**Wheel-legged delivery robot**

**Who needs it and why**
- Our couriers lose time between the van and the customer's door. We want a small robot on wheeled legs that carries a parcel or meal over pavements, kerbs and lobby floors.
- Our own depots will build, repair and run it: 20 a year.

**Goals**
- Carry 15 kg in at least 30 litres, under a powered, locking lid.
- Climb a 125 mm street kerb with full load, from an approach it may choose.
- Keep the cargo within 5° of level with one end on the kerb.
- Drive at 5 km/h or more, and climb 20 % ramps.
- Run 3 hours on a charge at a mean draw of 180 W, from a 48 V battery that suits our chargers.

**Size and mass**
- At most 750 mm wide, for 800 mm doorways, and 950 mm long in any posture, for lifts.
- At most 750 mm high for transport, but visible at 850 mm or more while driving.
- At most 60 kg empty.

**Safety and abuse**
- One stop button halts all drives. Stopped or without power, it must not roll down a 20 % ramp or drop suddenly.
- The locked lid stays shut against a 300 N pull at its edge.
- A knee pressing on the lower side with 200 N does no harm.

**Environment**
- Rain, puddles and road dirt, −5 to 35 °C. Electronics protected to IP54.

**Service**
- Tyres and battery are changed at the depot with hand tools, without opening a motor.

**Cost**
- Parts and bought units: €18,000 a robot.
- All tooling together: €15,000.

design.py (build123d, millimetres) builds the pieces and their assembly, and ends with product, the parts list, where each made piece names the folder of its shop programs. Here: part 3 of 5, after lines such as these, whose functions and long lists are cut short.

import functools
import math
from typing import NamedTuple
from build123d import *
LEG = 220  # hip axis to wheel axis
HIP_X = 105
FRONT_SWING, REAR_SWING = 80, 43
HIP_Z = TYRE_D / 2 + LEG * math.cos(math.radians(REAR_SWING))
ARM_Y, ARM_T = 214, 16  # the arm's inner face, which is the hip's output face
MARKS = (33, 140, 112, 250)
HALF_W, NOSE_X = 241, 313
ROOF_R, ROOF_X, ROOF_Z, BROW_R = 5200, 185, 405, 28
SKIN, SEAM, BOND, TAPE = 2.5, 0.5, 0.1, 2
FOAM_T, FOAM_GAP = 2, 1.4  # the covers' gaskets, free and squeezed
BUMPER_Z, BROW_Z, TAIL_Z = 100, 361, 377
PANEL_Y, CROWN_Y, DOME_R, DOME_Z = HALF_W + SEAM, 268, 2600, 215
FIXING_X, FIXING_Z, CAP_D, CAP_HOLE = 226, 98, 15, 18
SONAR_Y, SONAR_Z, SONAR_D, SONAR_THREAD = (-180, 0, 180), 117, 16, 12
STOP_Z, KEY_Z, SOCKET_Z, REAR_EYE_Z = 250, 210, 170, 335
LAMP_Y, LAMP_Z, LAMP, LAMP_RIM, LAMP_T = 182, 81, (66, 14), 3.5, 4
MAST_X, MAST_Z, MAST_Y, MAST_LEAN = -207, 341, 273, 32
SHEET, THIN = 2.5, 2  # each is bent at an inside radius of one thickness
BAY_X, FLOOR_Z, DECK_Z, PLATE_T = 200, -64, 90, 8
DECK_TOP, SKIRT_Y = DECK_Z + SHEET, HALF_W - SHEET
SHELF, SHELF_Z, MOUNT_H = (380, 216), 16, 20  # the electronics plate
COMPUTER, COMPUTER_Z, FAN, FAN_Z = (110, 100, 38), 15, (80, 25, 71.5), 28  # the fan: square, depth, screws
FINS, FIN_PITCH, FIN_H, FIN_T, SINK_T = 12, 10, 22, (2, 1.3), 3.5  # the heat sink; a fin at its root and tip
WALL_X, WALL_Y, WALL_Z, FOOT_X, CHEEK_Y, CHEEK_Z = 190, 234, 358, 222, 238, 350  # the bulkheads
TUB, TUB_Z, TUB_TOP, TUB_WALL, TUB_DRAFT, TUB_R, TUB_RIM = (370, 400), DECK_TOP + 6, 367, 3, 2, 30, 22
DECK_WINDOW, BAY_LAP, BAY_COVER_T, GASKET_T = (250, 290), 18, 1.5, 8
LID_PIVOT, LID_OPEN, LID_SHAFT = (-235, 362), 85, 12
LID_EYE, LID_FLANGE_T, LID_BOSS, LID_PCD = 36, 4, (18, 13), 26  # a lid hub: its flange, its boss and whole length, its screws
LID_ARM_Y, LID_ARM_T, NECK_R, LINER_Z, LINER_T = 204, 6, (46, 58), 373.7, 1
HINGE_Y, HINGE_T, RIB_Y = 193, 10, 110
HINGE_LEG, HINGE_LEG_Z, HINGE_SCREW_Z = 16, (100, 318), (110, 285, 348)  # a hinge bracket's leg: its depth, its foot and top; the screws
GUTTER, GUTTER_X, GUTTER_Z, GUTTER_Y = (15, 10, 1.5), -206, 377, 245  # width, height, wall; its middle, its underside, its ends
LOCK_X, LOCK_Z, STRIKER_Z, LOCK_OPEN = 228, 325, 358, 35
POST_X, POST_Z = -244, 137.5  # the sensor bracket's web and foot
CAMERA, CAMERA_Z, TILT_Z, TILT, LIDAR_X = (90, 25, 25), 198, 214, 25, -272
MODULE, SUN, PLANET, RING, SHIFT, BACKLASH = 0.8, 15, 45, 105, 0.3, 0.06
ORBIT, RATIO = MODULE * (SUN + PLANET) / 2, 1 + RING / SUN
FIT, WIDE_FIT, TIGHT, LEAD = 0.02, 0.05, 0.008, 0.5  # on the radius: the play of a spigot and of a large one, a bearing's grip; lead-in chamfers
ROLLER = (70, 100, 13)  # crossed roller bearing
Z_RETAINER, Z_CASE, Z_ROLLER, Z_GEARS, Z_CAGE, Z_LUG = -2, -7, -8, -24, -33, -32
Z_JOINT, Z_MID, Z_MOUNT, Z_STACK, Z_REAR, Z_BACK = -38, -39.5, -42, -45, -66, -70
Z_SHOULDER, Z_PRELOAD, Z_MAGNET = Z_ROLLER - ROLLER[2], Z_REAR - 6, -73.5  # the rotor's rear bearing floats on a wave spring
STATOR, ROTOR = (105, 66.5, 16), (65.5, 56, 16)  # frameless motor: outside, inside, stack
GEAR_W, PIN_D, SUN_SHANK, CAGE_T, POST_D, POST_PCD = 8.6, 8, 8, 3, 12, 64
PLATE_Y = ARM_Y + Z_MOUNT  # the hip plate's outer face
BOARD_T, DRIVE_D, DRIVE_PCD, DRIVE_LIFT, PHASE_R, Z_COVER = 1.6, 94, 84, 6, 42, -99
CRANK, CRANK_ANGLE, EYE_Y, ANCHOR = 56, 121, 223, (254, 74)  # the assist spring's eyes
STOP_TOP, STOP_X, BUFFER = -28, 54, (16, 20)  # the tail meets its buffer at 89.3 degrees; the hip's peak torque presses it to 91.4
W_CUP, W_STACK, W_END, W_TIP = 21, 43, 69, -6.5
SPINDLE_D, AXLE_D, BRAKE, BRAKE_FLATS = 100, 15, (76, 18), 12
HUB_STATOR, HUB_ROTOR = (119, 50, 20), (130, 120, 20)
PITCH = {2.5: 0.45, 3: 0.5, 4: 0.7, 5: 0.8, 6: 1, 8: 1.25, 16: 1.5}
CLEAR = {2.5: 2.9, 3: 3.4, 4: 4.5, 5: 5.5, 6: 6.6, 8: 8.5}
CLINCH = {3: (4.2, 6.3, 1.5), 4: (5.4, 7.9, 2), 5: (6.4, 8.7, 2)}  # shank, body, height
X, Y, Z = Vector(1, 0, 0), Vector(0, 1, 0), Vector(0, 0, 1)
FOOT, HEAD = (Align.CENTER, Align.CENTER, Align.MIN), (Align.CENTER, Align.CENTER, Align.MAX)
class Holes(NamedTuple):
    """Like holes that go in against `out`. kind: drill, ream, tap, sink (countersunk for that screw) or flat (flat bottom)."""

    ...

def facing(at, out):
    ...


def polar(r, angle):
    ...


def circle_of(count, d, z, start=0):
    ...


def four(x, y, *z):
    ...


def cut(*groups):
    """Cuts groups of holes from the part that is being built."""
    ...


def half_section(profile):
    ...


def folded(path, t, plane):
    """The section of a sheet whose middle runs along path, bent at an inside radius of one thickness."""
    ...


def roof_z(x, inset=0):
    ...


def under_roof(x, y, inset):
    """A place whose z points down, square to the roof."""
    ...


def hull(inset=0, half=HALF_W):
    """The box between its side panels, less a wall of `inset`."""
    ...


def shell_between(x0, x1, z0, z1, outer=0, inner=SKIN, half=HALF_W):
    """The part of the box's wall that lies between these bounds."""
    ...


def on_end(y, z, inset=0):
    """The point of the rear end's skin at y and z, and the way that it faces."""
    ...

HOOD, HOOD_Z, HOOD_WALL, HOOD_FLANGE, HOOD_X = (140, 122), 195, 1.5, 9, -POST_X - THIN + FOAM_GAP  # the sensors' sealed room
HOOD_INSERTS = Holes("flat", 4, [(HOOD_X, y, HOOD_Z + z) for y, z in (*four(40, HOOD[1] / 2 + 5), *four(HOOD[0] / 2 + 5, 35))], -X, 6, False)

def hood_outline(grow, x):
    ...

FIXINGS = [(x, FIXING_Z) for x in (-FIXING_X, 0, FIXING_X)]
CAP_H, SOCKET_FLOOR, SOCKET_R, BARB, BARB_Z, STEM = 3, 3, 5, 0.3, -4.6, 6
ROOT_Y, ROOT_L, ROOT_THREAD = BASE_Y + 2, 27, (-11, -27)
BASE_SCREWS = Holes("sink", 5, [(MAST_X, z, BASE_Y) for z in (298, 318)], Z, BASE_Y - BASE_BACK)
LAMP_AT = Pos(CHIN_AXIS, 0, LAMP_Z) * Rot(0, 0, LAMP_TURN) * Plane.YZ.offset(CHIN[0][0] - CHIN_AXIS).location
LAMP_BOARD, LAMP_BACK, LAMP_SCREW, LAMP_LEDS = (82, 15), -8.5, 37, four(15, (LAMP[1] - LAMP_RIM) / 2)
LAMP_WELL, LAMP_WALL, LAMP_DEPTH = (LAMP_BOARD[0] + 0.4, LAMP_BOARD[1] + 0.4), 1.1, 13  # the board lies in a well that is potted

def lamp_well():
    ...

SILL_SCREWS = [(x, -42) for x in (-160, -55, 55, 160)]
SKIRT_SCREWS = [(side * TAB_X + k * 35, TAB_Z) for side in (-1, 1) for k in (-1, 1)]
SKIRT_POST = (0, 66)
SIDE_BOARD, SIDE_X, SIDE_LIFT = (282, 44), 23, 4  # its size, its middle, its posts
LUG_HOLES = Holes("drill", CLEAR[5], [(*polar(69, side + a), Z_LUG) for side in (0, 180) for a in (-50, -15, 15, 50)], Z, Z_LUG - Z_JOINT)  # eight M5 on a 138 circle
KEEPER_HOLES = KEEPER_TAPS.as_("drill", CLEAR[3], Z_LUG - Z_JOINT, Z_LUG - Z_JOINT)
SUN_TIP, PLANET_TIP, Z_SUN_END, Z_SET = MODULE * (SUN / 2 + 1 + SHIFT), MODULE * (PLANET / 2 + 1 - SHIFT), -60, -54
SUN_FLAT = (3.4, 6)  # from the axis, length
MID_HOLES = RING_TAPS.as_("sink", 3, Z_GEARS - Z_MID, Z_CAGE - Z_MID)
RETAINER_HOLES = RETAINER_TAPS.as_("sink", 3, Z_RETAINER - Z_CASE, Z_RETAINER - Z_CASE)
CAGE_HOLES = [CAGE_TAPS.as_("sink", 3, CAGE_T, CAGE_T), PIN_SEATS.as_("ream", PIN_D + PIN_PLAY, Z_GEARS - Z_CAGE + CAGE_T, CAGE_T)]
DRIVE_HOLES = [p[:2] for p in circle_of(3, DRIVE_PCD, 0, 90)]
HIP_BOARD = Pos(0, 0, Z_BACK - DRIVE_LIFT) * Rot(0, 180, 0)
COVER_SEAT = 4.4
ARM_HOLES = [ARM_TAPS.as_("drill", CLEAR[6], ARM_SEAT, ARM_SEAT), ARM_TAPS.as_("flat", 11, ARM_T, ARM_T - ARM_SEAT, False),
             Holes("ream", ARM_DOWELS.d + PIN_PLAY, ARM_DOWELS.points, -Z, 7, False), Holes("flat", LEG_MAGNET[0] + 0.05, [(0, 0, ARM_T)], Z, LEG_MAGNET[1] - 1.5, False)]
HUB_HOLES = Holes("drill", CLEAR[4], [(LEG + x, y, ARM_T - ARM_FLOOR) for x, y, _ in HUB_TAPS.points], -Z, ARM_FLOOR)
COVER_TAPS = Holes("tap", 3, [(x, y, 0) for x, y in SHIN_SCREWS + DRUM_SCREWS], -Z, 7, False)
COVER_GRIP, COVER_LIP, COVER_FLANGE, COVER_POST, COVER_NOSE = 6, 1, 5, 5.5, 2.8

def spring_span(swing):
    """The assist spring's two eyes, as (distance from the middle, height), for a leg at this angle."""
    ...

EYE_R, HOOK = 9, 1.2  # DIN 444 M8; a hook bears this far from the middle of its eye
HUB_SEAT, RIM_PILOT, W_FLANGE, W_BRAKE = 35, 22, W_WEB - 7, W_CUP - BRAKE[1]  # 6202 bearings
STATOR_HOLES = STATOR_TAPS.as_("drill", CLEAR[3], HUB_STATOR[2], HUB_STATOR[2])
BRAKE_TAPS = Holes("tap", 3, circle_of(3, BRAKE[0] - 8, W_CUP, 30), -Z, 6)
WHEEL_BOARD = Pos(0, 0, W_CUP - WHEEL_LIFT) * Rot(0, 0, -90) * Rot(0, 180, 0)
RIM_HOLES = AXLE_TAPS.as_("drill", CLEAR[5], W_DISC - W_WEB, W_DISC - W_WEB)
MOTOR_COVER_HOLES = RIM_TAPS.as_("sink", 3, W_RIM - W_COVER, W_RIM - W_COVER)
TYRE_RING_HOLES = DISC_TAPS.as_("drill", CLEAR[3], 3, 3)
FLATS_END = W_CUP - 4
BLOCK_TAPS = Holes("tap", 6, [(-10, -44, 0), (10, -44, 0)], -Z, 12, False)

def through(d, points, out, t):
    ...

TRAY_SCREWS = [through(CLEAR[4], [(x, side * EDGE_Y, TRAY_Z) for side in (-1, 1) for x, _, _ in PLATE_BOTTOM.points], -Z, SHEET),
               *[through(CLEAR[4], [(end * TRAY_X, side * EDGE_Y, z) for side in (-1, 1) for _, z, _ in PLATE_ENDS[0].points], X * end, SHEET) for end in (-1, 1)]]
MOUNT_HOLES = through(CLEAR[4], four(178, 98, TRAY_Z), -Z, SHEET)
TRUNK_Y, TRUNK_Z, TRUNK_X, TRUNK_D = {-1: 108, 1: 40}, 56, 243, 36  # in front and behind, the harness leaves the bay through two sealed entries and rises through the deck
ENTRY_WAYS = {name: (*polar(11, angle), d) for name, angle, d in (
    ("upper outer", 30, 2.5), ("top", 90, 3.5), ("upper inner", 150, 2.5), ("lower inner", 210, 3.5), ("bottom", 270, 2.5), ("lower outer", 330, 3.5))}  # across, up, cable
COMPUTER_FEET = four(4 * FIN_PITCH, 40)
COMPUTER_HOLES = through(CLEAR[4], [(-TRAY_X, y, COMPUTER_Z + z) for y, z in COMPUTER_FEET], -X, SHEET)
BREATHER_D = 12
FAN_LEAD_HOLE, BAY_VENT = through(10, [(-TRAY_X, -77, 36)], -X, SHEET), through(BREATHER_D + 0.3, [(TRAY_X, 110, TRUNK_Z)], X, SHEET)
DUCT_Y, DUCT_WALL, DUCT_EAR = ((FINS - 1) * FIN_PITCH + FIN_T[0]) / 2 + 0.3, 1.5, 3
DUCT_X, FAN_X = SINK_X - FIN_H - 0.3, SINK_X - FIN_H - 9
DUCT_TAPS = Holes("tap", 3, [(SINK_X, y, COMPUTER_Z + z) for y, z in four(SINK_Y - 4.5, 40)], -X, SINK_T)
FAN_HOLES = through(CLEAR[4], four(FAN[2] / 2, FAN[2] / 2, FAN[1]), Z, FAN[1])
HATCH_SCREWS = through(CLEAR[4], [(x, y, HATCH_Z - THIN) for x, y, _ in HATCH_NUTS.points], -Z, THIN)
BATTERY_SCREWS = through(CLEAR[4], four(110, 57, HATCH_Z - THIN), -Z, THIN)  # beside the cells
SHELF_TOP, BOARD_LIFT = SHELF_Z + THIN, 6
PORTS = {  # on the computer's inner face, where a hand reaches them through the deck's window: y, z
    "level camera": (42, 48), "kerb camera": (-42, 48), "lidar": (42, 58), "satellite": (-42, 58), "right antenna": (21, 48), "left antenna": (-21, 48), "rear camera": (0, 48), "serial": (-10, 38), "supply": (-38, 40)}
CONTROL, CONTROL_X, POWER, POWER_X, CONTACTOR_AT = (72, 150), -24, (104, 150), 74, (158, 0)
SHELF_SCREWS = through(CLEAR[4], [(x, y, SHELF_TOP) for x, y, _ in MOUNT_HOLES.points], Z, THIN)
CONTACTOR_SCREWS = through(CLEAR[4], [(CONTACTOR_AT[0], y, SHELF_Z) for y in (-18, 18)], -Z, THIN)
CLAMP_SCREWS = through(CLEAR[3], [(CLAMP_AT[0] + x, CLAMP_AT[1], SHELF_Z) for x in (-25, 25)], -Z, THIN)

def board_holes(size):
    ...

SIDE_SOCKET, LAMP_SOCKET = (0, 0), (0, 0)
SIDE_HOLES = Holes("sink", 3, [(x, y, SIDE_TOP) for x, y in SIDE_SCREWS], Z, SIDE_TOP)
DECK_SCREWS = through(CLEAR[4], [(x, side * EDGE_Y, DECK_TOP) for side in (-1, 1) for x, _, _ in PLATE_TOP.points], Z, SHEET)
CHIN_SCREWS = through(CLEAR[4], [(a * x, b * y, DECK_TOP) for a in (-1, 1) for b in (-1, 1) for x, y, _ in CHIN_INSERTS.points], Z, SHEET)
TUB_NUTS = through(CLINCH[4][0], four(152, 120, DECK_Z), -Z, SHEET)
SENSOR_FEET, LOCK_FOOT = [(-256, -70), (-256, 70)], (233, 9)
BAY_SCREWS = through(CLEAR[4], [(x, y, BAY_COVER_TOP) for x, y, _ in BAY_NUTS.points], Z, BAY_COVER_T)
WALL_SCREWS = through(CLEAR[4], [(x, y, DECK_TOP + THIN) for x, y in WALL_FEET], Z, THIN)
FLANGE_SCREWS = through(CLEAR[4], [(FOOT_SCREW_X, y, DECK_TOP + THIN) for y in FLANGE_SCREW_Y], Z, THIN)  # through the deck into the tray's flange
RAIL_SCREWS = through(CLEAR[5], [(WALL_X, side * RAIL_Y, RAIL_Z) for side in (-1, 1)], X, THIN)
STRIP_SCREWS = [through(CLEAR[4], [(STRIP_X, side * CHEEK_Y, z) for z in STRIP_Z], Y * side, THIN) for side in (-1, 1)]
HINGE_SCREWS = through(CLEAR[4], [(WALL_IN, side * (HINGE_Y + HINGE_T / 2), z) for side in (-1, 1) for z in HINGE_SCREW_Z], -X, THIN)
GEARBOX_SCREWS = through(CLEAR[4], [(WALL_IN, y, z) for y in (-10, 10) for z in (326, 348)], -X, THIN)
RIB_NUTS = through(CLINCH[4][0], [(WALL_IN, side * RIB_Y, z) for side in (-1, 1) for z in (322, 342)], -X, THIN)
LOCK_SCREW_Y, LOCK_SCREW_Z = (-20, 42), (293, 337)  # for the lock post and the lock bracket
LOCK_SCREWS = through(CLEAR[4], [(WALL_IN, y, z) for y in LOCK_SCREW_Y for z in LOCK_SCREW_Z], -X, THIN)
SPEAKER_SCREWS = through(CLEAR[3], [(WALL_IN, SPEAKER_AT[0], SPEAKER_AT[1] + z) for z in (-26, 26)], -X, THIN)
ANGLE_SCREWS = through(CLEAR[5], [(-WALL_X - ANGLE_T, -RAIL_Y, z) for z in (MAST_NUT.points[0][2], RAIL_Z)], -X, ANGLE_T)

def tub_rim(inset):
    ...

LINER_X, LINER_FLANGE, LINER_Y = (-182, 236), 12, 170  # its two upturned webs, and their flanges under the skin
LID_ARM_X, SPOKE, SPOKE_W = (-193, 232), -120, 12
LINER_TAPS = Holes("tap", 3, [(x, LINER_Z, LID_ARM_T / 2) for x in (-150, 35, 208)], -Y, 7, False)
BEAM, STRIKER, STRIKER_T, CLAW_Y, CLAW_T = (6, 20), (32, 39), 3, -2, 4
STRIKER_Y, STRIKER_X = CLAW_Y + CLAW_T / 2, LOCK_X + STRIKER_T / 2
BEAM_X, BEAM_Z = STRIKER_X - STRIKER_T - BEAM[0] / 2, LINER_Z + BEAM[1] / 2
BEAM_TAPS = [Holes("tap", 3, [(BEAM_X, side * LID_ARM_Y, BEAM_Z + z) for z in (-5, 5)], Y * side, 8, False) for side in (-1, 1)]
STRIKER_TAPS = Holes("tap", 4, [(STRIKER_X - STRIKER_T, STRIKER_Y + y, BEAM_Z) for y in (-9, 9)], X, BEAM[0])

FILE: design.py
FORK_TAPS = Holes("tap", 4, [(LID_PIVOT[0] + x, LID_PIVOT[1] + y, z) for x, y, z in circle_of(2, LID_PCD, LID_ARM_T, 90)], Z, LID_ARM_T)
ARM_BEAM_HOLES = through(CLEAR[3], [(x, z, LID_ARM_T) for x, _, z in BEAM_TAPS[0].points], Z, LID_ARM_T)


def roof_disc(inset):
    with BuildSketch() as disc:
        with Locations((ROOF_X, ROOF_Z - ROOF_R)):
            Circle(ROOF_R - inset)
    return disc.sketch


def make_lid_arm():
    """A rib under the lid's skin that ends in a gooseneck; its fork slides over the lid shaft, and each prong is screwed to a hub."""
    with BuildPart() as arm:
        with BuildSketch() as outline:
            with Locations(LID_PIVOT):
                Circle(NECK_R[1])
                Polygon((0, 0), polar(100, SPOKE), (100, -90), (100, 22), (38, 22), align=None, mode=Mode.INTERSECT)
            with Locations((LID_ARM_X[0], LINER_Z)):
                Rectangle(LID_ARM_X[1] - LID_ARM_X[0], 50, align=(Align.MIN, Align.MIN))
            with Locations(Pos(*LID_PIVOT) * Rot(0, 0, SPOKE)):
                Circle(NECK_R[0], mode=Mode.SUBTRACT)  # it swings round the gutter
                Circle(LID_EYE / 2)
                Rectangle(NECK_R[0] + 6, SPOKE_W, align=(Align.MIN, Align.MIN))
            add(roof_disc(SKIN + TAPE), mode=Mode.INTERSECT)
            with Locations(Pos(*LID_PIVOT) * Pos(-LID_EYE / 2, 0)):
                SlotCenterToCenter(LID_EYE, LID_SHAFT + 0.3, mode=Mode.SUBTRACT)
            with Locations((-40, LINER_Z + 10), (122, LINER_Z + 13)):
                SlotOverall(130, 10, mode=Mode.SUBTRACT)
        extrude(amount=LID_ARM_T)
        cut(LINER_TAPS, ARM_BEAM_HOLES, FORK_TAPS)
    return arm.part


def make_lid_beam():
    """Between the arms' ends: it takes a pull on the locked lid to the striker."""
    with BuildPart() as beam:
        with Locations((BEAM_X, 0, BEAM_Z)):
            Box(BEAM[0], 2 * LID_ARM_Y, BEAM[1])
        cut(*BEAM_TAPS, STRIKER_TAPS)
    return beam.part


LID_ARM_MID = LID_ARM_Y + LID_ARM_T / 2
LINER_SCREWS = through(CLEAR[3], [(x, side * LID_ARM_MID, LINER_Z - LINER_T) for side in (-1, 1) for x, _, _ in LINER_TAPS.points], -Z, LINER_T)


FLANGE_X = [(LINER_X[0], LINER_X[0] - LINER_FLANGE), (LINER_X[1], LINER_X[1] + LINER_FLANGE)]
LID_RIB_T, LID_RIB_Y, LID_RIB_TABS, LID_RIB_TAB = 3, (-100, 0, 100), (-120, 140), 12


def make_lid_liner():
    """Its ends are folded up to the skin: they carry the gasket's thrust and the lid ribs' load to the arms."""
    front, rear = [[(x, roof_z(x, SKIN + TAPE + LINER_T / 2)) for x in flange] for flange in FLANGE_X]
    with BuildPart() as liner:
        with BuildSketch(Plane.XY.offset(LINER_Z)):
            with Locations((sum(LINER_X) / 2, 0)):
                RectangleRounded(LINER_X[1] - LINER_X[0] - 3 * LINER_T, 2 * LID_ARM_MID + 10, 6)
            with Locations(*[(LINER_X[0], side * (LID_ARM_MID + 4)) for side in (-1, 1)]):
                RectangleRounded(18, 18, 3, mode=Mode.SUBTRACT)
            with Locations((LOCK_X, STRIKER_Y)):
                RectangleRounded(STRIKER_T + 2, STRIKER[0] + 3, 1, mode=Mode.SUBTRACT)
        extrude(amount=-LINER_T)
        for path in (front[::-1] + [(LINER_X[0], LINER_Z - LINER_T / 2), (LINER_X[0] + 5, LINER_Z - LINER_T / 2)], [(LINER_X[1] - 4, LINER_Z - LINER_T / 2), (LINER_X[1], LINER_Z - LINER_T / 2)] + rear):
            extrude(folded(path, LINER_T, Plane.XZ), amount=LINER_Y, both=True)
        with Locations(*[(x, y, LINER_Z) for x in LID_RIB_TABS for y in LID_RIB_Y]):
            Box(LID_RIB_TAB + 2, LID_RIB_T + 0.4, LINER_T, align=HEAD, mode=Mode.SUBTRACT)
        cut(LINER_SCREWS, STRIKER_TAPS.as_("drill", 9, LINER_X[1] + 1 - STRIKER_X + STRIKER_T, 2))
    return liner.part


def make_lid_rib():
    """Of the skin's plastic, and cemented under it. It stands on the liner, where its tabs have room to grow in the sun."""
    x0, x1 = LINER_X[0] + 2, BEAM_X - BEAM[0] / 2 - 1
    with BuildPart() as rib:
        with BuildSketch():
            with Locations((x0, LINER_Z)):
                Rectangle(x1 - x0, 50, align=(Align.MIN, Align.MIN))
            with Locations(*[(x, LINER_Z) for x in LID_RIB_TABS]):
                Rectangle(LID_RIB_TAB, 2 * LINER_T)
            add(roof_disc(SKIN + BOND), mode=Mode.INTERSECT)
        extrude(amount=LID_RIB_T)
    return rib.part


LID_HUB_Y = LID_ARM_Y + LID_ARM_T
LID_SHAFT_END, HUB_PIN_Z, LID_HUB_BORE = LID_HUB_Y + LID_BOSS[1] + 2, (LID_FLANGE_T + LID_BOSS[1]) / 2, LID_SHAFT + 2 * FIT  # bored to slide on the drawn bar
LID_PIN = Holes("ream", 3.98, [(0, LID_SHAFT / 2, 24)], Y, LID_SHAFT)
LID_END_PINS = LID_PIN._replace(points=[(0, LID_SHAFT / 2, end * (LID_HUB_Y + HUB_PIN_Z)) for end in (1, -1)])
LID_HUB = [(LID_HUB_BORE / 2, 0, LEAD), (LID_EYE / 2, 0, LEAD), (LID_EYE / 2, LID_FLANGE_T, LEAD), (LID_BOSS[0] / 2, LID_FLANGE_T), (LID_BOSS[0] / 2, LID_BOSS[1], LEAD), (LID_HUB_BORE / 2, LID_BOSS[1], LEAD)]
LID_HUB_HOLES = through(CLEAR[4], circle_of(2, LID_PCD, LID_FLANGE_T, 90), Z, LID_FLANGE_T)
LID_HUB_PIN = Holes("ream", LID_PIN.d, [(0, LID_BOSS[0] / 2, HUB_PIN_Z)], Y, LID_BOSS[0])


def make_lid_shaft():
    with BuildPart() as shaft:
        Cylinder(LID_SHAFT / 2, 2 * LID_SHAFT_END)
        cut(LID_PIN, LID_END_PINS)
    return shaft.part


def make_lid_hub():
    """Cross-pinned to the lid shaft. Its two screws lock an arm's fork on, and grip with twice the torque that the clutch lets through to it."""
    with BuildPart() as hub:
        revolve(half_section(LID_HUB), Axis.Z)
        cut(LID_HUB_HOLES, LID_HUB_PIN)
    return hub.part


HINGE_TAPS = Holes("tap", 4, [(-WALL_X, z, HINGE_T / 2) for z in HINGE_SCREW_Z], X, 10, False)
BUSH_SEAT = Holes("ream", LID_SHAFT + 2, [(*LID_PIVOT, HINGE_T)], Z, HINGE_T)
LID_STOP = Holes("tap", 6, [tuple((Pos(*LID_PIVOT, HINGE_T) * Rot(0, 0, SPOKE + LID_OPEN) * Pos(30, SPOKE_W + 5)).position)], Z, HINGE_T)  # the open lid's spoke meets this screw's head


def hinge_outline():
    foot, top = HINGE_LEG_Z
    with BuildSketch() as outline:
        Polygon((-WALL_X, foot), (-WALL_X, WALL_Z + 8), (LID_PIVOT[0] + 6, LID_PIVOT[1] + 13), (LID_PIVOT[0] - 13, LID_PIVOT[1] + 13), (LID_PIVOT[0] - 13, LID_PIVOT[1] - 9),
                (-WALL_X - HINGE_LEG, top), (-WALL_X - HINGE_LEG, foot), align=None)
        fillet([v for v in outline.vertices() if v.X < -WALL_X - 1], 10)
    return outline.sketch


def make_hinge_bracket():
    """Its leg runs down the front bulkhead, and takes the lid's moment to the rail and the deck."""
    with BuildPart() as bracket:
        extrude(hinge_outline(), amount=HINGE_T, dir=Z)
        cut(BUSH_SEAT, HINGE_TAPS, LID_STOP)
    return bracket.part


RIB_T, RIB_FOOT = 12, 6


def make_cowl_rib():
    """It arches from the front bulkhead over the lid shaft and cradles the gutter; its nose locates the cowl, which is bonded on it."""
    (x, z), (x0, x1) = LID_PIVOT, [GUTTER_X + end * (GUTTER[0] / 2 + BOND) for end in (-1, 1)]
    plane = Plane.XZ.offset(-RIB_Y - RIB_T / 2)
    under_cowl = plane.location.inverse() * section(hull(SKIN + BOND), plane)
    with BuildPart() as rib:
        with BuildSketch():
            Polygon((-WALL_X, 314), (-WALL_X, 356), (x1 + 2, z + 4), (x1 + 2, GUTTER_Z + 4), (x1, GUTTER_Z + 4), (x1, GUTTER_Z - BOND), (x0, GUTTER_Z - BOND), (x0, 400), (-NOSE_X, 400), (-NOSE_X, z + 8),
                    (x - 30, z + 8), (x - 18, z + 12), (x + 10, z + 12), (x + 12, z - 10), (-WALL_X - RIB_FOOT, z - 13), (-WALL_X - RIB_FOOT, 314), align=None)
            add(under_cowl, mode=Mode.INTERSECT)
        extrude(amount=RIB_T / 2, both=True)
        cut(through(CLEAR[4], [(-WALL_X, z, 0) for _, _, z in RIB_NUTS.points[:2]], X, RIB_FOOT))
    return rib.part


def make_gutter():
    """Under the gap between cowl and lid. It drains the roof into the side panels' hollows, outside the skirts."""
    width, height, wall = GUTTER
    with BuildPart() as gutter:
        with BuildSketch(Plane.YZ):
            Rectangle(width, height, align=(Align.CENTER, Align.MIN))
            with Locations((0, wall)):
                Rectangle(width - 2 * wall, height, align=(Align.CENTER, Align.MIN), mode=Mode.SUBTRACT)
        extrude(amount=GUTTER_Y, both=True)
    return gutter.part


SERVO, SERVO_Y, SERVO_Z = (20, 37, 40), 14, LOCK_Z - 10  # the servo's case, its top, its middle
LOCK_WEB, LOCK_T, LOCK_H = SERVO_Y + 10.5, 3, 62
SERVO_SCREWS = Holes("tap", 3, [(LOCK_X + x, LOCK_WEB, SERVO_Z + z) for x, z in four(5, 24)], -Y, LOCK_T)
LOCK_POST_NUTS, LOCK_NUTS = (through(CLINCH[4][0], [(WALL_X + LOCK_T, y, z) for z in LOCK_SCREW_Z], X, LOCK_T) for y in LOCK_SCREW_Y)


def make_lock_bracket():
    x, y = WALL_X + LOCK_T / 2, LOCK_WEB + LOCK_T / 2
    with BuildPart() as bracket:
        extrude(folded([(x, LOCK_SCREW_Y[1] + 9), (x, y), (LOCK_X + 17, y)], LOCK_T, Plane.XY.offset(SERVO_Z)), amount=LOCK_H / 2, both=True)
        with Locations((LOCK_X, y, SERVO_Z)):
            Box(SERVO[0] + 0.6, 4, SERVO[2] + 0.6, mode=Mode.SUBTRACT)
        cut(SERVO_SCREWS, LOCK_NUTS)
    return bracket.part


PIVOT, PIVOT_Y, CLAW_BUSH = (8, 6, 6, 10), CLAW_Y - 1.25, (10, 5.5)  # the shoulder screw: shoulder and its length, thread and its length; the post's face; the bush
PIVOT_HOLE = through(PIVOT[2], [(LOCK_X, PIVOT_Y, LOCK_Z)], Y, LOCK_T)
STRAP_W, STRAP_SCREW = 20, through(CLEAR[4], [(*LOCK_FOOT, DECK_TOP + LOCK_T)], Z, LOCK_T)


def make_lock_post():
    """Carries the claw's pivot. Its strap takes a pull on the locked lid straight down to the deck."""
    x, y, z = WALL_X + LOCK_T / 2, PIVOT_Y - LOCK_T / 2, DECK_TOP + LOCK_T / 2
    with BuildPart() as post:
        extrude(folded([(x, LOCK_SCREW_Y[0] - 9), (x, y), (LOCK_X + 10, y)], LOCK_T, Plane.XY.offset(SERVO_Z)), amount=LOCK_H / 2, both=True)
        extrude(folded([(y, SERVO_Z), (y, z), (LOCK_FOOT[1] + 8, z)], LOCK_T, Plane.YZ.offset(LOCK_FOOT[0])), amount=STRAP_W / 2, both=True)
        cut(LOCK_POST_NUTS, PIVOT_HOLE, STRAP_SCREW)
    return post.part


HORN_R, HORN_T, HORN_Y, DOG_D = 20, 2.5, SERVO_Y - 6, 6  # a standard servo's arm: its M3 hole, its thickness, its face; the pin on it
HORN_TAP = Holes("tap", 3, [(HORN_R, 0, 0)], Z, HORN_T)
CLAW_BORE = Holes("ream", CLAW_BUSH[0], [(0, 0, CLAW_T)], Z, CLAW_T)


def make_claw():
    """The lid motor presses the lid on its gasket; the hook's ramp makes up what is missing, and its flat lies over the pivot.

    The servo's pin lies in the forked tail, square to the lid's pull, so the servo gives torque and bears nothing else.
    """
    reach = STRIKER_Z - LOCK_Z
    with BuildPart() as claw:
        with BuildSketch() as outline:
            Polygon((-9, 0), (9, 0), (-3.8, reach - 8), (-3.8, reach + 1.2), (3, reach + 1.2), (11, reach + 6), (9, reach + 8), (-11, reach + 8), align=None)
            fillet([v for v in outline.vertices() if v.X < -10], 5)
            Circle(12)
            Rectangle(HORN_R + 4, DOG_D + 8, align=(Align.MIN, Align.CENTER))
            with Locations((HORN_R + 4, 0)):
                SlotCenterToCenter(12, DOG_D + 0.3, mode=Mode.SUBTRACT)
        extrude(amount=CLAW_T)
        cut(CLAW_BORE)
    return claw.part

def make_striker():
    """The claw's hook goes through its window; its slots set the hook's play by 2 each way."""
    with BuildPart() as striker:
        with BuildSketch(Plane.YZ.offset(STRIKER_X)):
            with Locations((STRIKER_Y, STRIKER_Z - 5)):
                RectangleRounded(*STRIKER, 3, align=(Align.CENTER, Align.MIN))
            with Locations((STRIKER_Y, STRIKER_Z)):
                RectangleRounded(12, 12, 1.5, align=(Align.CENTER, Align.MIN), mode=Mode.SUBTRACT)
            with Locations(*[p[1:] for p in STRIKER_TAPS.points]):
                SlotCenterToCenter(4, CLEAR[4], rotation=90, mode=Mode.SUBTRACT)
        extrude(amount=-STRIKER_T)
    return striker.part


LEVEL_CAMERA = Plane((POST_X, 0, CAMERA_Z), x_dir=Y, z_dir=-X).location
KERB_CAMERA = Pos(POST_X + THIN / 2, 0, TILT_Z) * Rot(0, -TILT, 0) * Plane((-THIN / 2, 0, 29), x_dir=Y, z_dir=-X).location
CAMERA_SCREWS = [through(CLEAR[3], [tuple((at * Pos(x, 0, -THIN)).position) for x in (-22.5, 22.5)], -at.z_axis.direction, THIN) for at in (LEVEL_CAMERA, KERB_CAMERA)]  # two M3, 45 apart
LIDAR_SCREWS = through(CLEAR[3], [(LIDAR_X + x, y, POST_Z) for x, y in four(14, 14)[::3]], -Z, THIN)
BACK_X, BACK_LEG = POST_X + 2 * THIN, 18  # the sensor plate: its rear face, its legs
BRACKET_NUTS = through(CLINCH[3][0], [(POST_X, y, 160) for y in (-30, 30)], -X, THIN)
HOOD_SCREWS = through(4, [(BACK_X, y, z) for _, y, z in HOOD_INSERTS.points], X, THIN)  # wide, since the face places the hood
BRACKET_SCREWS = through(CLEAR[3], [(BACK_X, y, z) for _, y, z in BRACKET_NUTS.points + CAMERA_SCREWS[0].points], X, THIN)  # the upper two go on into the level camera
POST_SCREWS = through(CLEAR[4], [(x, y, DECK_TOP + THIN) for x, y in SENSOR_FEET], Z, THIN)
HOOD_LEAD_Y, KERB_PLUG = 58, (KERB_CAMERA * Pos(-CAMERA[0] / 2, 0, 8)).position
CAMERA_LEAD_HOLES = through(14, [(BACK_X, HOOD_LEAD_Y, CAMERA_Z), (BACK_X, -HOOD_LEAD_Y, KERB_PLUG.Z)], X, THIN)  # they pass a USB-C plug
LIDAR_LEAD_HOLE, HOOD_VENT = through(10, [(BACK_X, HOOD_LEAD_Y, POST_Z + 12)], X, THIN), through(BAY_VENT.d, [(BACK_X, -55, 170)], X, THIN)


def make_sensor_bracket():
    x, z = POST_X + THIN / 2, POST_Z + THIN / 2
    with BuildPart() as bracket:
        extrude(folded([(LIDAR_X - 23, z), (x, z), (x, TILT_Z), tuple(Vector(x, TILT_Z) + Vector(*polar(43, 90 + TILT)))[:2]], THIN, Plane.XZ), amount=40, both=True)
        cut(*CAMERA_SCREWS, LIDAR_SCREWS, BRACKET_NUTS)
    return bracket.part


def make_sensor_plate():
    """The back of the sensors' room. It stands on two legs, carries the sensor bracket, and gives off the sensors' 5 W."""
    x, z = BACK_X - THIN / 2, DECK_TOP + THIN / 2
    with BuildPart() as plate:
        extrude(hood_outline(HOOD_FLANGE, BACK_X), amount=-THIN)
        for foot_x, y in SENSOR_FEET:
            extrude(folded([(foot_x - 8, z), (x, z), (x, HOOD_Z)], THIN, Plane.XZ.offset(y)), amount=BACK_LEG / 2, both=True)
        cut(HOOD_SCREWS, BRACKET_SCREWS, POST_SCREWS, CAMERA_LEAD_HOLES, LIDAR_LEAD_HOLE, HOOD_VENT)
    return plate.part


def make_sensor_gasket():
    with BuildPart() as gasket:
        extrude(hood_outline(HOOD_FLANGE, BACK_X - THIN) - hood_outline(0, BACK_X - THIN), amount=-FOAM_T)
        cut(HOOD_SCREWS.as_("drill", CLEAR[3], -THIN, FOAM_T))
    return gasket.part


# ================================================================ bought parts: standard ones to their standards, units to the usual sizes of their kind
def turned(profile):
    with BuildPart() as part:
        revolve(half_section(profile), Axis.Z)
    return part.part


def sleeve(outer, inner, z0, z1, edge=0.0):
    corner = (edge,) if edge else ()
    return turned([(inner / 2, z0), (outer / 2, z0, *corner), (outer / 2, z1, *corner), (inner / 2, z1)])


@functools.cache
def screw(name):
    """A socket screw by its standard and size; the head bears on z = 0."""
    kind, size = name.split()
    d, length = map(float, size.lstrip("M").split("x"))
    cap, key = {3: (5.5, 2.5), 4: (7, 3), 5: (8.5, 4), 6: (10, 5)}.get(d, (4.2, 1.5))
    head = {"ISO4762": [(d / 2, 0), (cap / 2, 0), (cap / 2, d, d / 10), (0, d)],
            "ISO7380": [(d / 2, 0), (0.95 * d, 0), (0.95 * d, 0.08 * d), (0.75 * d, 0.35 * d), (0.4 * d, 0.55 * d), (0, 0.55 * d)],
            "ISO10642": [(d / 2, -0.62 * d), (1.12 * d, 0), (0, 0)],
            "ISO4026": [(d / 2, 0), (0, 0)],
            "TAPPING": [(d / 2, 0), (cap / 2, 0), (cap / 2, 1.8, 0.7), (0, 1.8)]}[kind]
    with BuildPart() as part:
        revolve(half_section([(0, -length), (d / 2, -length, 0.12 * d), *head]), Axis.Z)
        with BuildSketch(Plane.XY.offset(head[-1][1])):
            RegularPolygon({"ISO4762": key, "ISO4026": d / 2}.get(kind, 0.8 * key) / 2, 6, major_radius=False)
        extrude(amount=-0.45 * d, mode=Mode.SUBTRACT)
    return part.part


def nut(d, flats, height):
    with BuildPart() as part:
        with BuildSketch():
            RegularPolygon(flats / 2, 6, major_radius=False)
            Circle(d / 2, mode=Mode.SUBTRACT)
        extrude(amount=height)
    return part.part


def clinch(d):
    shank, body, height = CLINCH[d]
    return turned([(d / 2, -0.9), (shank / 2, -0.9), (shank / 2, 0), (body / 2, 0), (body / 2, height), (d / 2, height)])


def dowel(d, length):
    return turned([(0, 0), (d / 2, 0, d / 10), (d / 2, length, d / 10), (0, length)])


def standoff(d, flats, length, stud):
    """A hexagon standoff on z = 0, with a stud below and a thread on top."""
    with BuildPart() as part:
        with BuildSketch():
            RegularPolygon(flats / 2, 6, major_radius=False)
        extrude(amount=length)
        Cylinder(d / 2, stud, align=HEAD)
        with Locations((0, 0, length)):
            Cylinder(d / 2, min(length - 1, 10), align=HEAD, mode=Mode.SUBTRACT)
    return part.part


def o_ring(bore, cord):
    with BuildPart() as part:
        Torus((bore + cord) / 2, cord / 2)
    return part.part


def lip_seal(shaft, seat, z0, z1):
    return turned([(shaft / 2, z0 + 1.5), (shaft / 2 + 2, z0), (seat / 2, z0), (seat / 2, z1), (shaft / 2 + 1, z1), (shaft / 2, z0 + 2.5)])


def wound(size, z, overhang, teeth, outward):
    """A stator: its stack starts at z, and each tooth's coil stands out at both ends."""
    outer, inner, stack = size
    reach = (outer / 2 - 21, outer / 2 - 3) if outward else (inner / 2 + 2, outer / 2 - 3)
    with BuildPart() as stator:
        revolve(half_section([(inner / 2, z), (outer / 2, z), (outer / 2, z + stack), (inner / 2, z + stack)]), Axis.Z)
        with BuildSketch(Plane.XY.offset(z - overhang)):
            with PolarLocations(sum(reach) / 2, teeth):
                RectangleRounded(reach[1] - reach[0] - 0.5, 5 * reach[0] / teeth, 2)
        extrude(amount=stack + 2 * overhang)
    return stator.part


def eye_bolt(length):
    """DIN 444 M8: the eye lies at the origin about x, and the shank points to -z."""
    with BuildPart() as bolt:
        Cylinder(4, length, align=HEAD)
        Cylinder(EYE_R, 9, rotation=(0, 90, 0))
        Cylinder(4, 9, rotation=(0, 90, 0), mode=Mode.SUBTRACT)
    return bolt.part


def block(size, *tapped, align=FOOT, r=3):
    """The case of a bought unit, with its tapped holes."""
    with BuildPart() as case:
        Box(*size, align=align)
        fillet(case.edges().filter_by(Axis.Z), r)
        cut(*tapped)
    return case.part


def taps(d, points, depth=8):
    return Holes("tap", d, [(x, y, 0) for x, y in points], -Z, depth)


BATTERY_TAPS, COMPUTER_TAPS, CONTACTOR_TAPS = taps(4, four(110, 57)), taps(4, COMPUTER_FEET), taps(4, [(0, -18), (0, 18)])
CLAMP_TAPS, SPEAKER_TAPS = taps(3, [(-25, 0), (25, 0)]), taps(3, [(0, -26), (0, 26)])
CAMERA_TAPS, LIDAR_TAPS = taps(3, [(-22.5, 0), (22.5, 0)], 5), taps(3, four(14, 14)[::3], 6)
GEARBOX_TAPS = Holes("tap", 4, [(-WALL_X, y, z) for _, y, z in GEARBOX_SCREWS.points], X, 10)
SPLINE_Z = (HORN_Y - SERVO_Y, -1.5)
SPLINE_TAP = Holes("tap", 3, [(0, 0, SPLINE_Z[1])], Z, 6)


def computer():
    """Its cold plate is z = 0."""
    with BuildPart() as case:
        add(block(COMPUTER, COMPUTER_TAPS))
        with Locations(*[(y, z - COMPUTER_Z, COMPUTER[2]) for y, z in PORTS.values()]):
            Box(13, 5.5, 4, mode=Mode.SUBTRACT)
    return case.part


def fan():
    with BuildPart() as case:
        add(block((FAN[0], FAN[0], FAN[1]), FAN_HOLES))
        with BuildSketch():
            Circle(FAN[0] / 2 - 2)
            Circle(17, mode=Mode.SUBTRACT)
            with PolarLocations(27, 7):
                Rectangle(30, 2, rotation=25, mode=Mode.SUBTRACT)
        extrude(amount=FAN[1], mode=Mode.SUBTRACT)
        add([sleeve(d + 1.5, d - 1.5, z, z + 1.5) for d in (45, 56, 67) for z in (0, FAN[1] - 1.5)])
    return case.part


def depth_camera():
    with BuildPart() as case:
        add(block(CAMERA, CAMERA_TAPS, r=11))
        with Locations(*[(x, 0, CAMERA[2]) for x in (-32, -17, 5, 32)]):
            Cylinder(4.5, 1, align=HEAD, mode=Mode.SUBTRACT)
    return case.part


def lidar():
    with BuildPart() as case:
        add(block((40, 40, 20), LIDAR_TAPS, r=8))
        Cylinder(18, 35, align=FOOT)
    return case.part


def gearmotor():
    with BuildPart() as case:
        with Locations((-WALL_X - 31, 0, LID_PIVOT[1] - 17)):
            Box(62, 34, 62)
        fillet(case.edges().filter_by(Axis.Y).group_by(Axis.X)[0], 12)
        with Locations((-WALL_X - 24, 0, LID_PIVOT[1] - 45)):
            Cylinder(16, 62, align=HEAD)
        with Locations((LID_PIVOT[0], 0, LID_PIVOT[1])):
            Cylinder(9.03, 34, rotation=(90, 0, 0), mode=Mode.SUBTRACT)
        cut(GEARBOX_TAPS)
    return case.part


def gearmotor_output():
    with BuildPart() as output:
        add(turned([(6.02, -20), (11, -20), (11, -17.1), (9, -17.1), (9, 17.1), (11, 17.1), (11, 30), (6.02, 30)]))
        cut(LID_PIN.as_("ream", 4.02, 5, 22))
    return output.part


def servo():
    with BuildPart() as case:
        with Locations((LOCK_X, SERVO_Y + SERVO[1] / 2, SERVO_Z)):
            Box(*SERVO)
        with Locations((LOCK_X, LOCK_WEB - 1.25, SERVO_Z)):
            Box(SERVO[0], 2.5, 54)
        cut(SERVO_SCREWS.as_("drill", 3.4, 2.5, 2.5), Holes("flat", 6, [(LOCK_X, SERVO_Y, LOCK_Z)], -Y, 4, False), Holes("flat", 10.1, [(LOCK_X, SERVO_Y + 4, LOCK_Z)], Y, 2.2, False))
    return case.part


def spline(play=0):
    """A standard servo's output: 25 teeth on 5.9."""
    with BuildSketch(Plane.XY.offset(SPLINE_Z[1])) as teeth:
        Polygon(*[polar((2.65 if k % 2 else 2.95) + play, 360 * k / 50) for k in range(50)], align=None)
    return teeth.sketch


def servo_output():
    foot = SPLINE_Z[0]
    with BuildPart() as output:
        add(turned([(0, foot - 3.9), (5, foot - 3.9), (5, foot - 1.9), (2.97, foot - 1.9), (2.97, foot), (0, foot)]))
        extrude(spline(), amount=foot - SPLINE_Z[1])
        cut(SPLINE_TAP)
    return output.part


def servo_horn():
    with BuildPart() as horn:
        with BuildSketch():
            with Locations((HORN_R / 2, 0)):
                SlotCenterToCenter(HORN_R, 8)
        extrude(amount=-HORN_T)
        Cylinder(5, 5, align=HEAD)
        Hole(1.6)
        extrude(spline(0.02), amount=-5, mode=Mode.SUBTRACT)
        cut(HORN_TAP)
    return horn.part


def shoulder_screw():
    """Its shoulder stands on z = 0."""
    d, length, thread, stem = PIVOT
    with BuildPart() as part:
        add(turned([(0, -stem), (thread / 2, -stem, 0.7), (thread / 2, 0), (d / 2 - FIT, 0), (d / 2 - FIT, length), (6.5, length), (6.5, length + 3, LEAD), (0, length + 3)]))
        with BuildSketch(Plane.XY.offset(length + 3)):
            RegularPolygon(2, 6, major_radius=False)
        extrude(amount=-2.5, mode=Mode.SUBTRACT)
    return part.part


def hub_stator():
    with BuildPart() as stator:
        add(wound(HUB_STATOR, W_STACK, 5, 18, True))
        cut(STATOR_HOLES)
    return stator.part


BRAKE_HOLES = BRAKE_TAPS.as_("drill", CLEAR[3], BRAKE[1], BRAKE[1])


def brake_body():
    with BuildPart() as body:
        add(turned([(15, W_CUP), (BRAKE[0] / 2, W_CUP), (BRAKE[0] / 2, W_BRAKE, 1), (12, W_BRAKE), (12, W_CUP - 7), (27, W_CUP - 7), (27, W_CUP - 3), (15, W_CUP - 3)]))
        cut(BRAKE_HOLES)
    return body.part


def brake_hub():
    with BuildPart() as hub:
        add(turned([(AXLE_D / 2 + FIT, W_CUP), (10.5, W_CUP), (10.5, W_CUP - 3.3), (26, W_CUP - 3.3), (26, W_CUP - 6.7), (11, W_CUP - 6.7), (11, W_BRAKE + 1), (AXLE_D / 2 + FIT, W_BRAKE + 1)]))
        with Locations(*[(side * (BRAKE_FLATS / 2 + 1 + FIT), 0, W_BRAKE + 1) for side in (-1, 1)]):
            Box(2, 10, FLATS_END - W_BRAKE - 2, align=FOOT)
    return hub.part


def buffer():
    return turned([(0, -8), (2.5, -8), (2.5, 0), (BUFFER[0] / 2, 0), (BUFFER[0] / 2, BUFFER[1], 1.5), (0, BUFFER[1])])


def grommet(hole, bore, t, lip):
    return turned([(bore / 2, 1.5), (hole / 2 + 2, 1.5), (hole / 2 + 2, 0), (hole / 2, 0), (hole / 2, -t), (hole / 2 + lip, -t), (hole / 2, -t - 1.5), (bore / 2, -t - 1.5)])


def gland():
    """Body and cap are in halves and the insert is slit, so that it closes round a cable that has its plugs."""
    with BuildPart() as body:
        add(turned([(3, -8), (8, -8), (8, 5.5), (10.5, 5.5), (10.5, 19), (8, 25), (3, 25)]))
        add(nut(6, 19, 3.5))
    return body.part


def cable_entry():
    with BuildPart() as entry:
        add(turned([(0, 5), (TRUNK_D / 2 + 3, 5, 1), (TRUNK_D / 2 + 3, 0), (TRUNK_D / 2, 0), (TRUNK_D / 2, -SHEET), (TRUNK_D / 2 + 1.5, -SHEET), (TRUNK_D / 2 - 1, -SHEET - 3), (0, -SHEET - 3)]))
        cut(*[through(d, [(x, y, 5)], Z, 12) for x, y, d in ENTRY_WAYS.values()])
    return entry.part


def lamp_potting():
    with BuildPart() as resin:
        extrude(Pos(0, 0, LAMP_BACK - BOARD_T) * lamp_well(), amount=-LAMP_DEPTH - LAMP_BACK + BOARD_T)
        with Locations(*[(x, 0, LAMP_BACK - BOARD_T) for x in (-LAMP_SCREW, LAMP_SCREW)]):
            Cylinder(2.1, 1.8, align=HEAD, mode=Mode.SUBTRACT)
        cut(through(2.5, [(*LAMP_SOCKET, -LAMP_DEPTH)], -Z, 3))
    return resin.part


def lid_gasket():
    """Bonded under the liner. The tub's rim squeezes it by 29 %, with 41 N in all; it is drawn solid"""
    with BuildPart() as gasket:
        extrude(tub_rim(10) - tub_rim(10 + GASKET_T), amount=GASKET_T)
    return gasket.part


def arm_tape():
    """It shears by under a third of its thickness when the skin is 40 K warmer or colder."""
    with BuildPart() as tape:
        with BuildSketch():
            with Locations((LID_ARM_X[0], LINER_Z)):
                Rectangle(LID_ARM_X[1] - LID_ARM_X[0], 50, align=(Align.MIN, Align.MIN))
            add(roof_disc(SKIN), mode=Mode.INTERSECT)
            add(roof_disc(SKIN + TAPE), mode=Mode.SUBTRACT)
        extrude(amount=LID_ARM_T)
    return tape.part


def breather():
    with BuildPart() as part:
        add(nut(8, 17, 3))
        add(turned([(0, 3), (4, 3), (4, -10), (BREATHER_D / 2, -10, LEAD), (BREATHER_D / 2, 3), (8, 3), (8, 7, 1), (0, 7)]))
    return part.part


def brow_seal():
    """Stuck behind the face's top edge, it laps up behind the cowl and sheds the seam's water outward."""
    return shell_between(0, NOSE_X, BROW_Z - 7, BROW_Z + 7, outer=SKIN, inner=SKIN + 2, half=HALF_W - SEAM)


def sonar():
    """Its head lies on a sealing washer outside the panel, and a ring nut holds it."""
    return turned([(0, 1.2), (SONAR_D / 2, 1.2, 0.6), (SONAR_D / 2, 0), (SONAR_THREAD / 2, 0), (SONAR_THREAD / 2, -18), (0, -18)])


def panel_unit(barrel, head, length):
    """A button or socket: its head outside the panel, its threaded barrel and its contacts inside."""
    return turned([(0, head[1]), (head[0] / 2, head[1], 2), (head[0] / 2, 0), (barrel / 2, 0), (barrel / 2, -14), (barrel / 2 - 1, -14), (barrel / 2 - 1, -length), (0, -length)])


# ================================================================ where everything stands
BODY = Pos(0, 0, HIP_Z)
FRONT = BODY * Rot(0, 0, 180)  # for pieces that are drawn facing the rear
CORNERS = {"front left": (-1, -1), "front right": (-1, 1), "rear left": (1, -1), "rear right": (1, 1)}  # end, side
SWINGS = [FRONT_SWING if end < 0 else REAR_SWING for end, _ in CORNERS.values()]
HANDS = [-end * side for end, side in CORNERS.values()]  # the way that a leg turns, seen from outside, as it swings out
TURNS = [hand * swing - 90 for hand, swing in zip(HANDS, SWINGS)]


def flank(side, y, x=0):
    return BODY * Plane((x, side * y, 0), x_dir=-X * side, z_dir=Y * side).location


def upright(y):
    return BODY * Pos(0, y, 0) * Plane.XZ.location


def flanks_at(y):
    return [flank(side, y) for side in (-1, 1)]


def on(frames, *spots):
    """Each spot in each frame; a group of holes stands for the places of its screws."""
    places = [p for s in spots for p in (s.places() if isinstance(s, Holes) else [s] if isinstance(s, Location) else s)]
    return [frame * place for frame in frames for place in places]


def up(z):
    return Pos(0, 0, z)


def down(z):
    return Pos(0, 0, z) * Rot(180, 0, 0)


def flat(points, z=0, turn=Rot(0, 0, 0)):
    return [Pos(x, y, z) * turn for x, y in points]


HIPS = [flank(side, ARM_Y, end * HIP_X) for end, side in CORNERS.values()]
ARMS = [hip * Rot(0, 0, turn) for hip, turn in zip(HIPS, TURNS)]
ROTORS = [hip * Rot(0, 0, RATIO * turn) for hip, turn in zip(HIPS, TURNS)]
PLANETS = [arm * Rot(0, 0, 120 * k) * Pos(ORBIT, 0, (Z_GEARS + Z_CAGE - GEAR_W) / 2) * Rot(0, 0, -(turn + 120 * k) * RING / PLANET) for arm, turn in zip(ARMS, TURNS) for k in range(3)]
HUBS = [arm * Pos(LEG, 0, ARM_T) for arm in ARMS]
WHEELS = [hub * Rot(0, 0, mark - turn) for hub, mark, turn in zip(HUBS, MARKS, TURNS)]
HIP_BOARDS, WHEEL_BOARDS = on(HIPS, HIP_BOARD), on(HUBS, WHEEL_BOARD)
PLATES, PANELS, SKIRTS, ENDS = flanks_at(PLATE_Y), flanks_at(0), flanks_at(SKIRT_Y), [FRONT, BODY]
SIDE_BOARDS = [BODY * Plane((0, side * (HALF_W - SIDE_LIFT), 0), x_dir=X, z_dir=-Y * side).location for side in (-1, 1)]
LAMPS = on(ENDS, LAMP_AT, Rot(180, 0, 0) * up(-2 * LAMP_Z) * LAMP_AT)
LID_AXIS = upright(0) * Pos(*LID_PIVOT)
LID_HUBS = on([LID_AXIS], up(LID_HUB_Y), down(-LID_HUB_Y))
CLAW_AXIS = BODY * Pos(LOCK_X, CLAW_Y + CLAW_T, LOCK_Z) * Plane.XZ.location
HORN_AXIS, DOG_L = BODY * Pos(LOCK_X, HORN_Y, LOCK_Z) * Plane.XZ.location, HORN_Y - CLAW_Y
MAST_AXIS = upright(-ROOT_Y) * Pos(MAST_X, MAST_Z) * Rot(0, 0, -MAST_LEAN)
MAST_LINE = MAST_AXIS * up(MAST_Y - ROOT_Y) * Rot(-90, 0, 0)
CONTROL_AT, POWER_AT = (BODY * Pos(x, 0, SHELF_TOP + BOARD_LIFT) for x in (CONTROL_X, POWER_X))
COMPUTER_AT, FAN_AT = BODY * Plane((-BAY_X, 0, COMPUTER_Z), x_dir=Y, z_dir=X).location, BODY * facing((FAN_X, 0, FAN_Z), -X)
ACROSS = Pos(0, DOME_Z) * Rot(0, 0, -2 * math.degrees(math.atan2(FIXING_X, DOME_Z - FIXING_Z))) * Pos(0, -DOME_Z)  # from one corner fixing to the other
HALL_AT, ANTENNA_X, SATELLITE_Y, MOBILE_Y = (WALL_X + 7, -45), -238, -60, 155
SATELLITE_AT, *MOBILE_AT = (under_roof(ANTENNA_X, y, SKIN + BOND) for y in (SATELLITE_Y, -MOBILE_Y, MOBILE_Y))  # under the plastic cowl, whose silver paint holds no metal
LID_ARMS, HINGES = [upright(-LID_ARM_Y), upright(LID_ARM_Y + LID_ARM_T)], [upright(-HINGE_Y), upright(HINGE_Y + HINGE_T)]
SONARS, REAR_EYE = on(ENDS, [facing(*on_end(y, SONAR_Z)) for y in SONAR_Y]), BODY * facing(*on_end(0, REAR_EYE_Z))


def spring_eyes(k):
    end, side = list(CORNERS.values())[k]
    return [Vector(end * p.X, side * EYE_Y, HIP_Z + p.Y) for p in spring_span(SWINGS[k])]


def spring_at(k):
    near, far = spring_eyes(k)
    return Plane(near, x_dir=Y, z_dir=far - near).location * up(HOOK)


def skin_at(*spots):
    return [facing(*on_end(y, z)) for y, z in spots]


# name: (standard and size, places). Screws are blackened A2-70 stainless, and go in with a sealing threadlocker.
SCREWS = {
    "Retainer screw": ("ISO10642 M3x10", on(HIPS, RETAINER_HOLES)),
    "Ring screw": ("ISO10642 M3x25", on(HIPS, MID_HOLES)),
    "Keeper screw": ("ISO4762 M3x12", on(HIPS, KEEPER_HOLES)),
    "Hip screw": ("ISO4762 M5x16", on(HIPS, LUG_HOLES)),
    "Carrier screw": ("ISO10642 M3x10", on(ARMS, CAGE_HOLES[0])),
    "Sun set screw": ("ISO4026 M4x8", on(ROTORS, facing((SUN_FLAT[0] + 8, 0, Z_SET), X))),
    "Drive cover screw": ("ISO4762 M3x10", on(HIP_BOARDS, flat(DRIVE_HOLES, BOARD_T + COVER_SEAT))),
    "Arm screw": ("ISO4762 M6x20", on(ARMS, ARM_HOLES[0])),
    "Leg cover screw": ("ISO4762 M3x12", on(ARMS, COVER_TAPS.places(COVER_GRIP))),
    "Hub screw": ("ISO4762 M4x12", on(ARMS, HUB_HOLES)),
    "Brake screw": ("ISO4762 M3x25", on(HUBS, BRAKE_HOLES)),
    "Wheel board screw": ("ISO7380 M3x6", on(WHEEL_BOARDS, flat(DRIVE_HOLES, BOARD_T))),
    "Rim screw": ("ISO4762 M5x10", on(WHEELS, RIM_HOLES)),
    "Disc screw": ("ISO4762 M3x8", on(WHEELS, TYRE_RING_HOLES)),
    "Stator screw": ("ISO4762 M3x30", on(HUBS, STATOR_HOLES)),
    "Motor cover screw": ("ISO10642 M3x12", on(WHEELS, MOTOR_COVER_HOLES)),
    "Stop block screw": ("ISO4762 M6x16", on(PLATES, BLOCK_TAPS.places(PLATE_T))),
    "Post screw": ("ISO4762 M5x16", on(PLATES, Pos(*SKIRT_POST) * down(-PLATE_T))),
    "Tray floor screw": ("ISO7380 M4x10", on([BODY], TRAY_SCREWS[0])),
    "Tray end screw": ("ISO7380 M4x10", on([BODY], *TRAY_SCREWS[1:])),
    "Hatch screw": ("ISO7380 M4x10", on([BODY], HATCH_SCREWS)),
    "Battery screw": ("ISO7380 M4x8", on([BODY], BATTERY_SCREWS)),
    "Mount screw": ("ISO7380 M4x8", on([BODY], MOUNT_HOLES)),
    "Plate screw": ("ISO7380 M4x8", on([BODY], SHELF_SCREWS)),
    "Unit screw": ("ISO7380 M4x8", on([BODY], CONTACTOR_SCREWS)),
    "Small unit screw": ("ISO7380 M3x8", on([BODY], CLAMP_SCREWS)),
    "Computer screw": ("ISO4762 M4x12", on([BODY], COMPUTER_HOLES.places(SINK_T))),
    "Duct screw": ("ISO7380 M3x6", on([BODY], DUCT_TAPS.places(DUCT_EAR))),
    "Fan screw": ("ISO7380 M4x30", on([FAN_AT], FAN_HOLES)),
    "Board screw": ("ISO7380 M3x6", on([CONTROL_AT], flat(board_holes(CONTROL), BOARD_T)) + on([POWER_AT], flat(board_holes(POWER), BOARD_T))),
    "Deck screw": ("ISO7380 M4x10", on([BODY], DECK_SCREWS)),
    "Chin screw": ("ISO7380 M4x8", on([BODY], CHIN_SCREWS)),
    "Lamp screw": ("TAPPING 2.2x6.5", on(LAMPS, flat([(-LAMP_SCREW, 0), (LAMP_SCREW, 0)], LAMP_BACK - BOARD_T, Rot(180, 0, 0)))),
    "Sill screw": ("ISO7380 M4x8", on(SKIRTS, flat(SILL_SCREWS, 0, Rot(180, 0, 0)))),
    "Side board screw": ("ISO10642 M3x8", on(SIDE_BOARDS, SIDE_HOLES)),
    "Skirt screw": ("ISO7380 M4x8", on(SKIRTS, flat(SKIRT_SCREWS, SHEET))),
    "Skirt post screw": ("ISO7380 M5x10", on(SKIRTS, Pos(*SKIRT_POST, SHEET))),
    "Bulkhead screw": ("ISO7380 M4x8", on(ENDS, WALL_SCREWS)),
    "Flange screw": ("ISO7380 M4x12", on(ENDS, FLANGE_SCREWS)),
    "Bay cover screw": ("ISO7380 M4x10", on([BODY], BAY_SCREWS)),
    "Rail screw": ("ISO7380 M5x12", [FRONT * RAIL_SCREWS.places()[0], *on([BODY], RAIL_SCREWS)]),
    "Mast bracket screw": ("ISO7380 M5x16", on([BODY], ANGLE_SCREWS)),
    "Mast base screw": ("ISO10642 M5x20", on(PANELS[:1], BASE_SCREWS)),
    "Hinge screw": ("ISO7380 M4x10", on([FRONT], HINGE_SCREWS, GEARBOX_SCREWS)),
    "Lid stop screw": ("ISO4762 M6x10", [HINGES[0] * LID_STOP.places()[0], HINGES[1] * LID_STOP.reversed().places()[0]]),
    "Lid arm screw": ("ISO4762 M4x10", on(LID_HUBS, LID_HUB_HOLES)),
    "Liner screw": ("ISO7380 M3x6", on([BODY], LINER_SCREWS)),
    "Beam screw": ("ISO4762 M3x12", on([BODY], *[holes.places(LID_ARM_T) for holes in BEAM_TAPS])),
    "Striker screw": ("ISO7380 M4x8", on([BODY], STRIKER_TAPS.places(STRIKER_T))),
    "Cowl screw": ("ISO7380 M4x10", on([FRONT], RIB_NUTS.as_("drill", 4, -THIN - RIB_FOOT, 1)._replace(out=X))),

    "Lock screw": ("ISO7380 M4x8", on([BODY], LOCK_SCREWS, STRAP_SCREW)),
    "Servo screw": ("ISO7380 M3x6", on([BODY], SERVO_SCREWS.places(2.5))),
    "Horn screw": ("ISO7380 M3x6", [HORN_AXIS]),
    "Horn pin screw": ("ISO7380 M3x16", on([HORN_AXIS], HORN_TAP.places(DOG_L))),
    "Speaker screw": ("ISO7380 M3x8", on([BODY], SPEAKER_SCREWS)),
    "Camera screw": ("ISO7380 M3x5", on([BODY], CAMERA_SCREWS[1])),
    "Lidar screw": ("ISO7380 M3x6", on([BODY], LIDAR_SCREWS)),
    "Sensor bracket screw": ("ISO7380 M3x8", on([BODY], BRACKET_SCREWS)),
    "Sensor plate screw": ("ISO7380 M4x8", on([BODY], POST_SCREWS)),
    "Hood screw": ("ISO7380 M3x8", on([BODY], HOOD_SCREWS)),
    "Tub screw": ("ISO7380 M4x16", on([BODY], [Pos(x, y, TUB_Z + TUB_WALL + 1) for x, y, _ in TUB_NUTS.points])),
    "Strip screw": ("ISO7380 M4x8", on(ENDS, *STRIP_SCREWS)),
    "Panel screw": ("ISO7380 M4x8", on(PANELS, flat(FIXINGS, HALF_W + SOCKET_FLOOR))),
}


def bought(what, places, shape, grams=None, finish=None, taps=(), **more):
    """A bought piece: its catalogue name, its places, and how to draw it."""
    entry = {"bought": what, **({"grams": grams} if grams else {}), **({"finish": finish} if finish else {}), **more}
    if taps:
        entry["threads"] = [thread for group in taps for thread in (threads(group) if isinstance(group, Holes) else [group])]
    return entry, places, shape


def threads(holes):
    return [{"male": False, "d": holes.d, "pitch": PITCH[holes.d], "from": list(p), "to": list(Vector(p) - holes.out * holes.depth)} for p in holes.points]


def stud(d, z0, z1, pitch=None):
    return {"male": True, "d": d, "pitch": pitch or PITCH[d], "from": [0, 0, z0], "to": [0, 0, z1]}


def bought_standoff(d, flats, length, stem, places):
    top = Holes("tap", d, [(0, 0, length)], Z, min(length - 1, 10))
    return bought(f"hexagon standoff M{d} x {length}, male and female", places, lambda: standoff(d, flats, length, stem), 0.2 * flats**2 * length / 80, "aluminium", [stud(d, 0, -stem), top])


def panel_seal(d, outer, places):
    return bought(f"rubber sealing washer {d} x {outer} x 1.5", on(places, up(-0.15)), lambda: sleeve(outer, d + 0.2, 0, 1.5), 0.5, RUBBER, material="rubber EPDM")


def ring_nut(d, places):
    return bought(f"knurled ring nut M{d} x 1", on(places, down(-SKIN - 0.08)), lambda: sleeve(d + 7, d, 0, 5, 0.5), round(d / 10), "black plastic", [{**stud(d, 0, 5, 1), "male": False}])


HIP_MOTOR = "frameless torque motor 105 x 25 with thermistor, 48 V, 3.3 Nm at 10 A, 6.9 Nm peak at 21 A"
HUB_MOTOR = "frameless outer-rotor motor 130 x 20 with thermistor, 20 poles, 48 V 100 W, 5 Nm at 3.5 A, 15 Nm peak at 10 A"
CROSSED, PARKING = "crossed roller bearing 70 x 100 x 13", "spring-applied parking brake 48 V 8 W, 5 Nm"
WHEEL_BEARING = "ball bearing 6202-2RS C3"  # sealed on both sides; both rings are pressed, and so it has the wider clearance
GEARMOTOR, LOCK_SERVO = "worm gearmotor 12 V 12 W with encoder and 9 Nm slip clutch, hollow shaft 12, 5 rpm, 7 Nm, IP54", "servo 40 x 20 with 25-tooth spline, 5 V 3 W, 0.5 Nm"
BLACK, STEEL, RUBBER = "black plastic", "steel", "black rubber"
ROTOR_SEATS, WHEEL_SEATS = (up(Z_STACK + 1), up(Z_REAR - 5)), (up(W_CUP), up(W_END - 11))
MOUNT_TAPS = [Holes("tap", 4, [(0, 0, 0)], -Z, 6.5), Holes("tap", 4, [(0, 0, MOUNT_H)], Z, 6.5)]
TUB_SPOTS, SEAL_T = [p[:2] for p in TUB_NUTS.points], 1.2

BOUGHT = {
    **{name: bought(what, places, functools.partial(screw, what), finish="blackened steel") for name, (what, places) in SCREWS.items()},
    "Hip stator": bought(HIP_MOTOR, HIPS, lambda: wound(STATOR, Z_STACK - STATOR[2], 4.5, 18, False), 480, "copper"),
    "Hip rotor": bought(HIP_MOTOR, ROTORS, lambda: sleeve(*ROTOR[:2], Z_STACK - ROTOR[2], Z_STACK), 110, STEEL),
    "Output bearing outer": bought(CROSSED, HIPS, lambda: sleeve(ROLLER[1], 85.1, Z_SHOULDER, Z_ROLLER, 0.6), 190, STEEL),
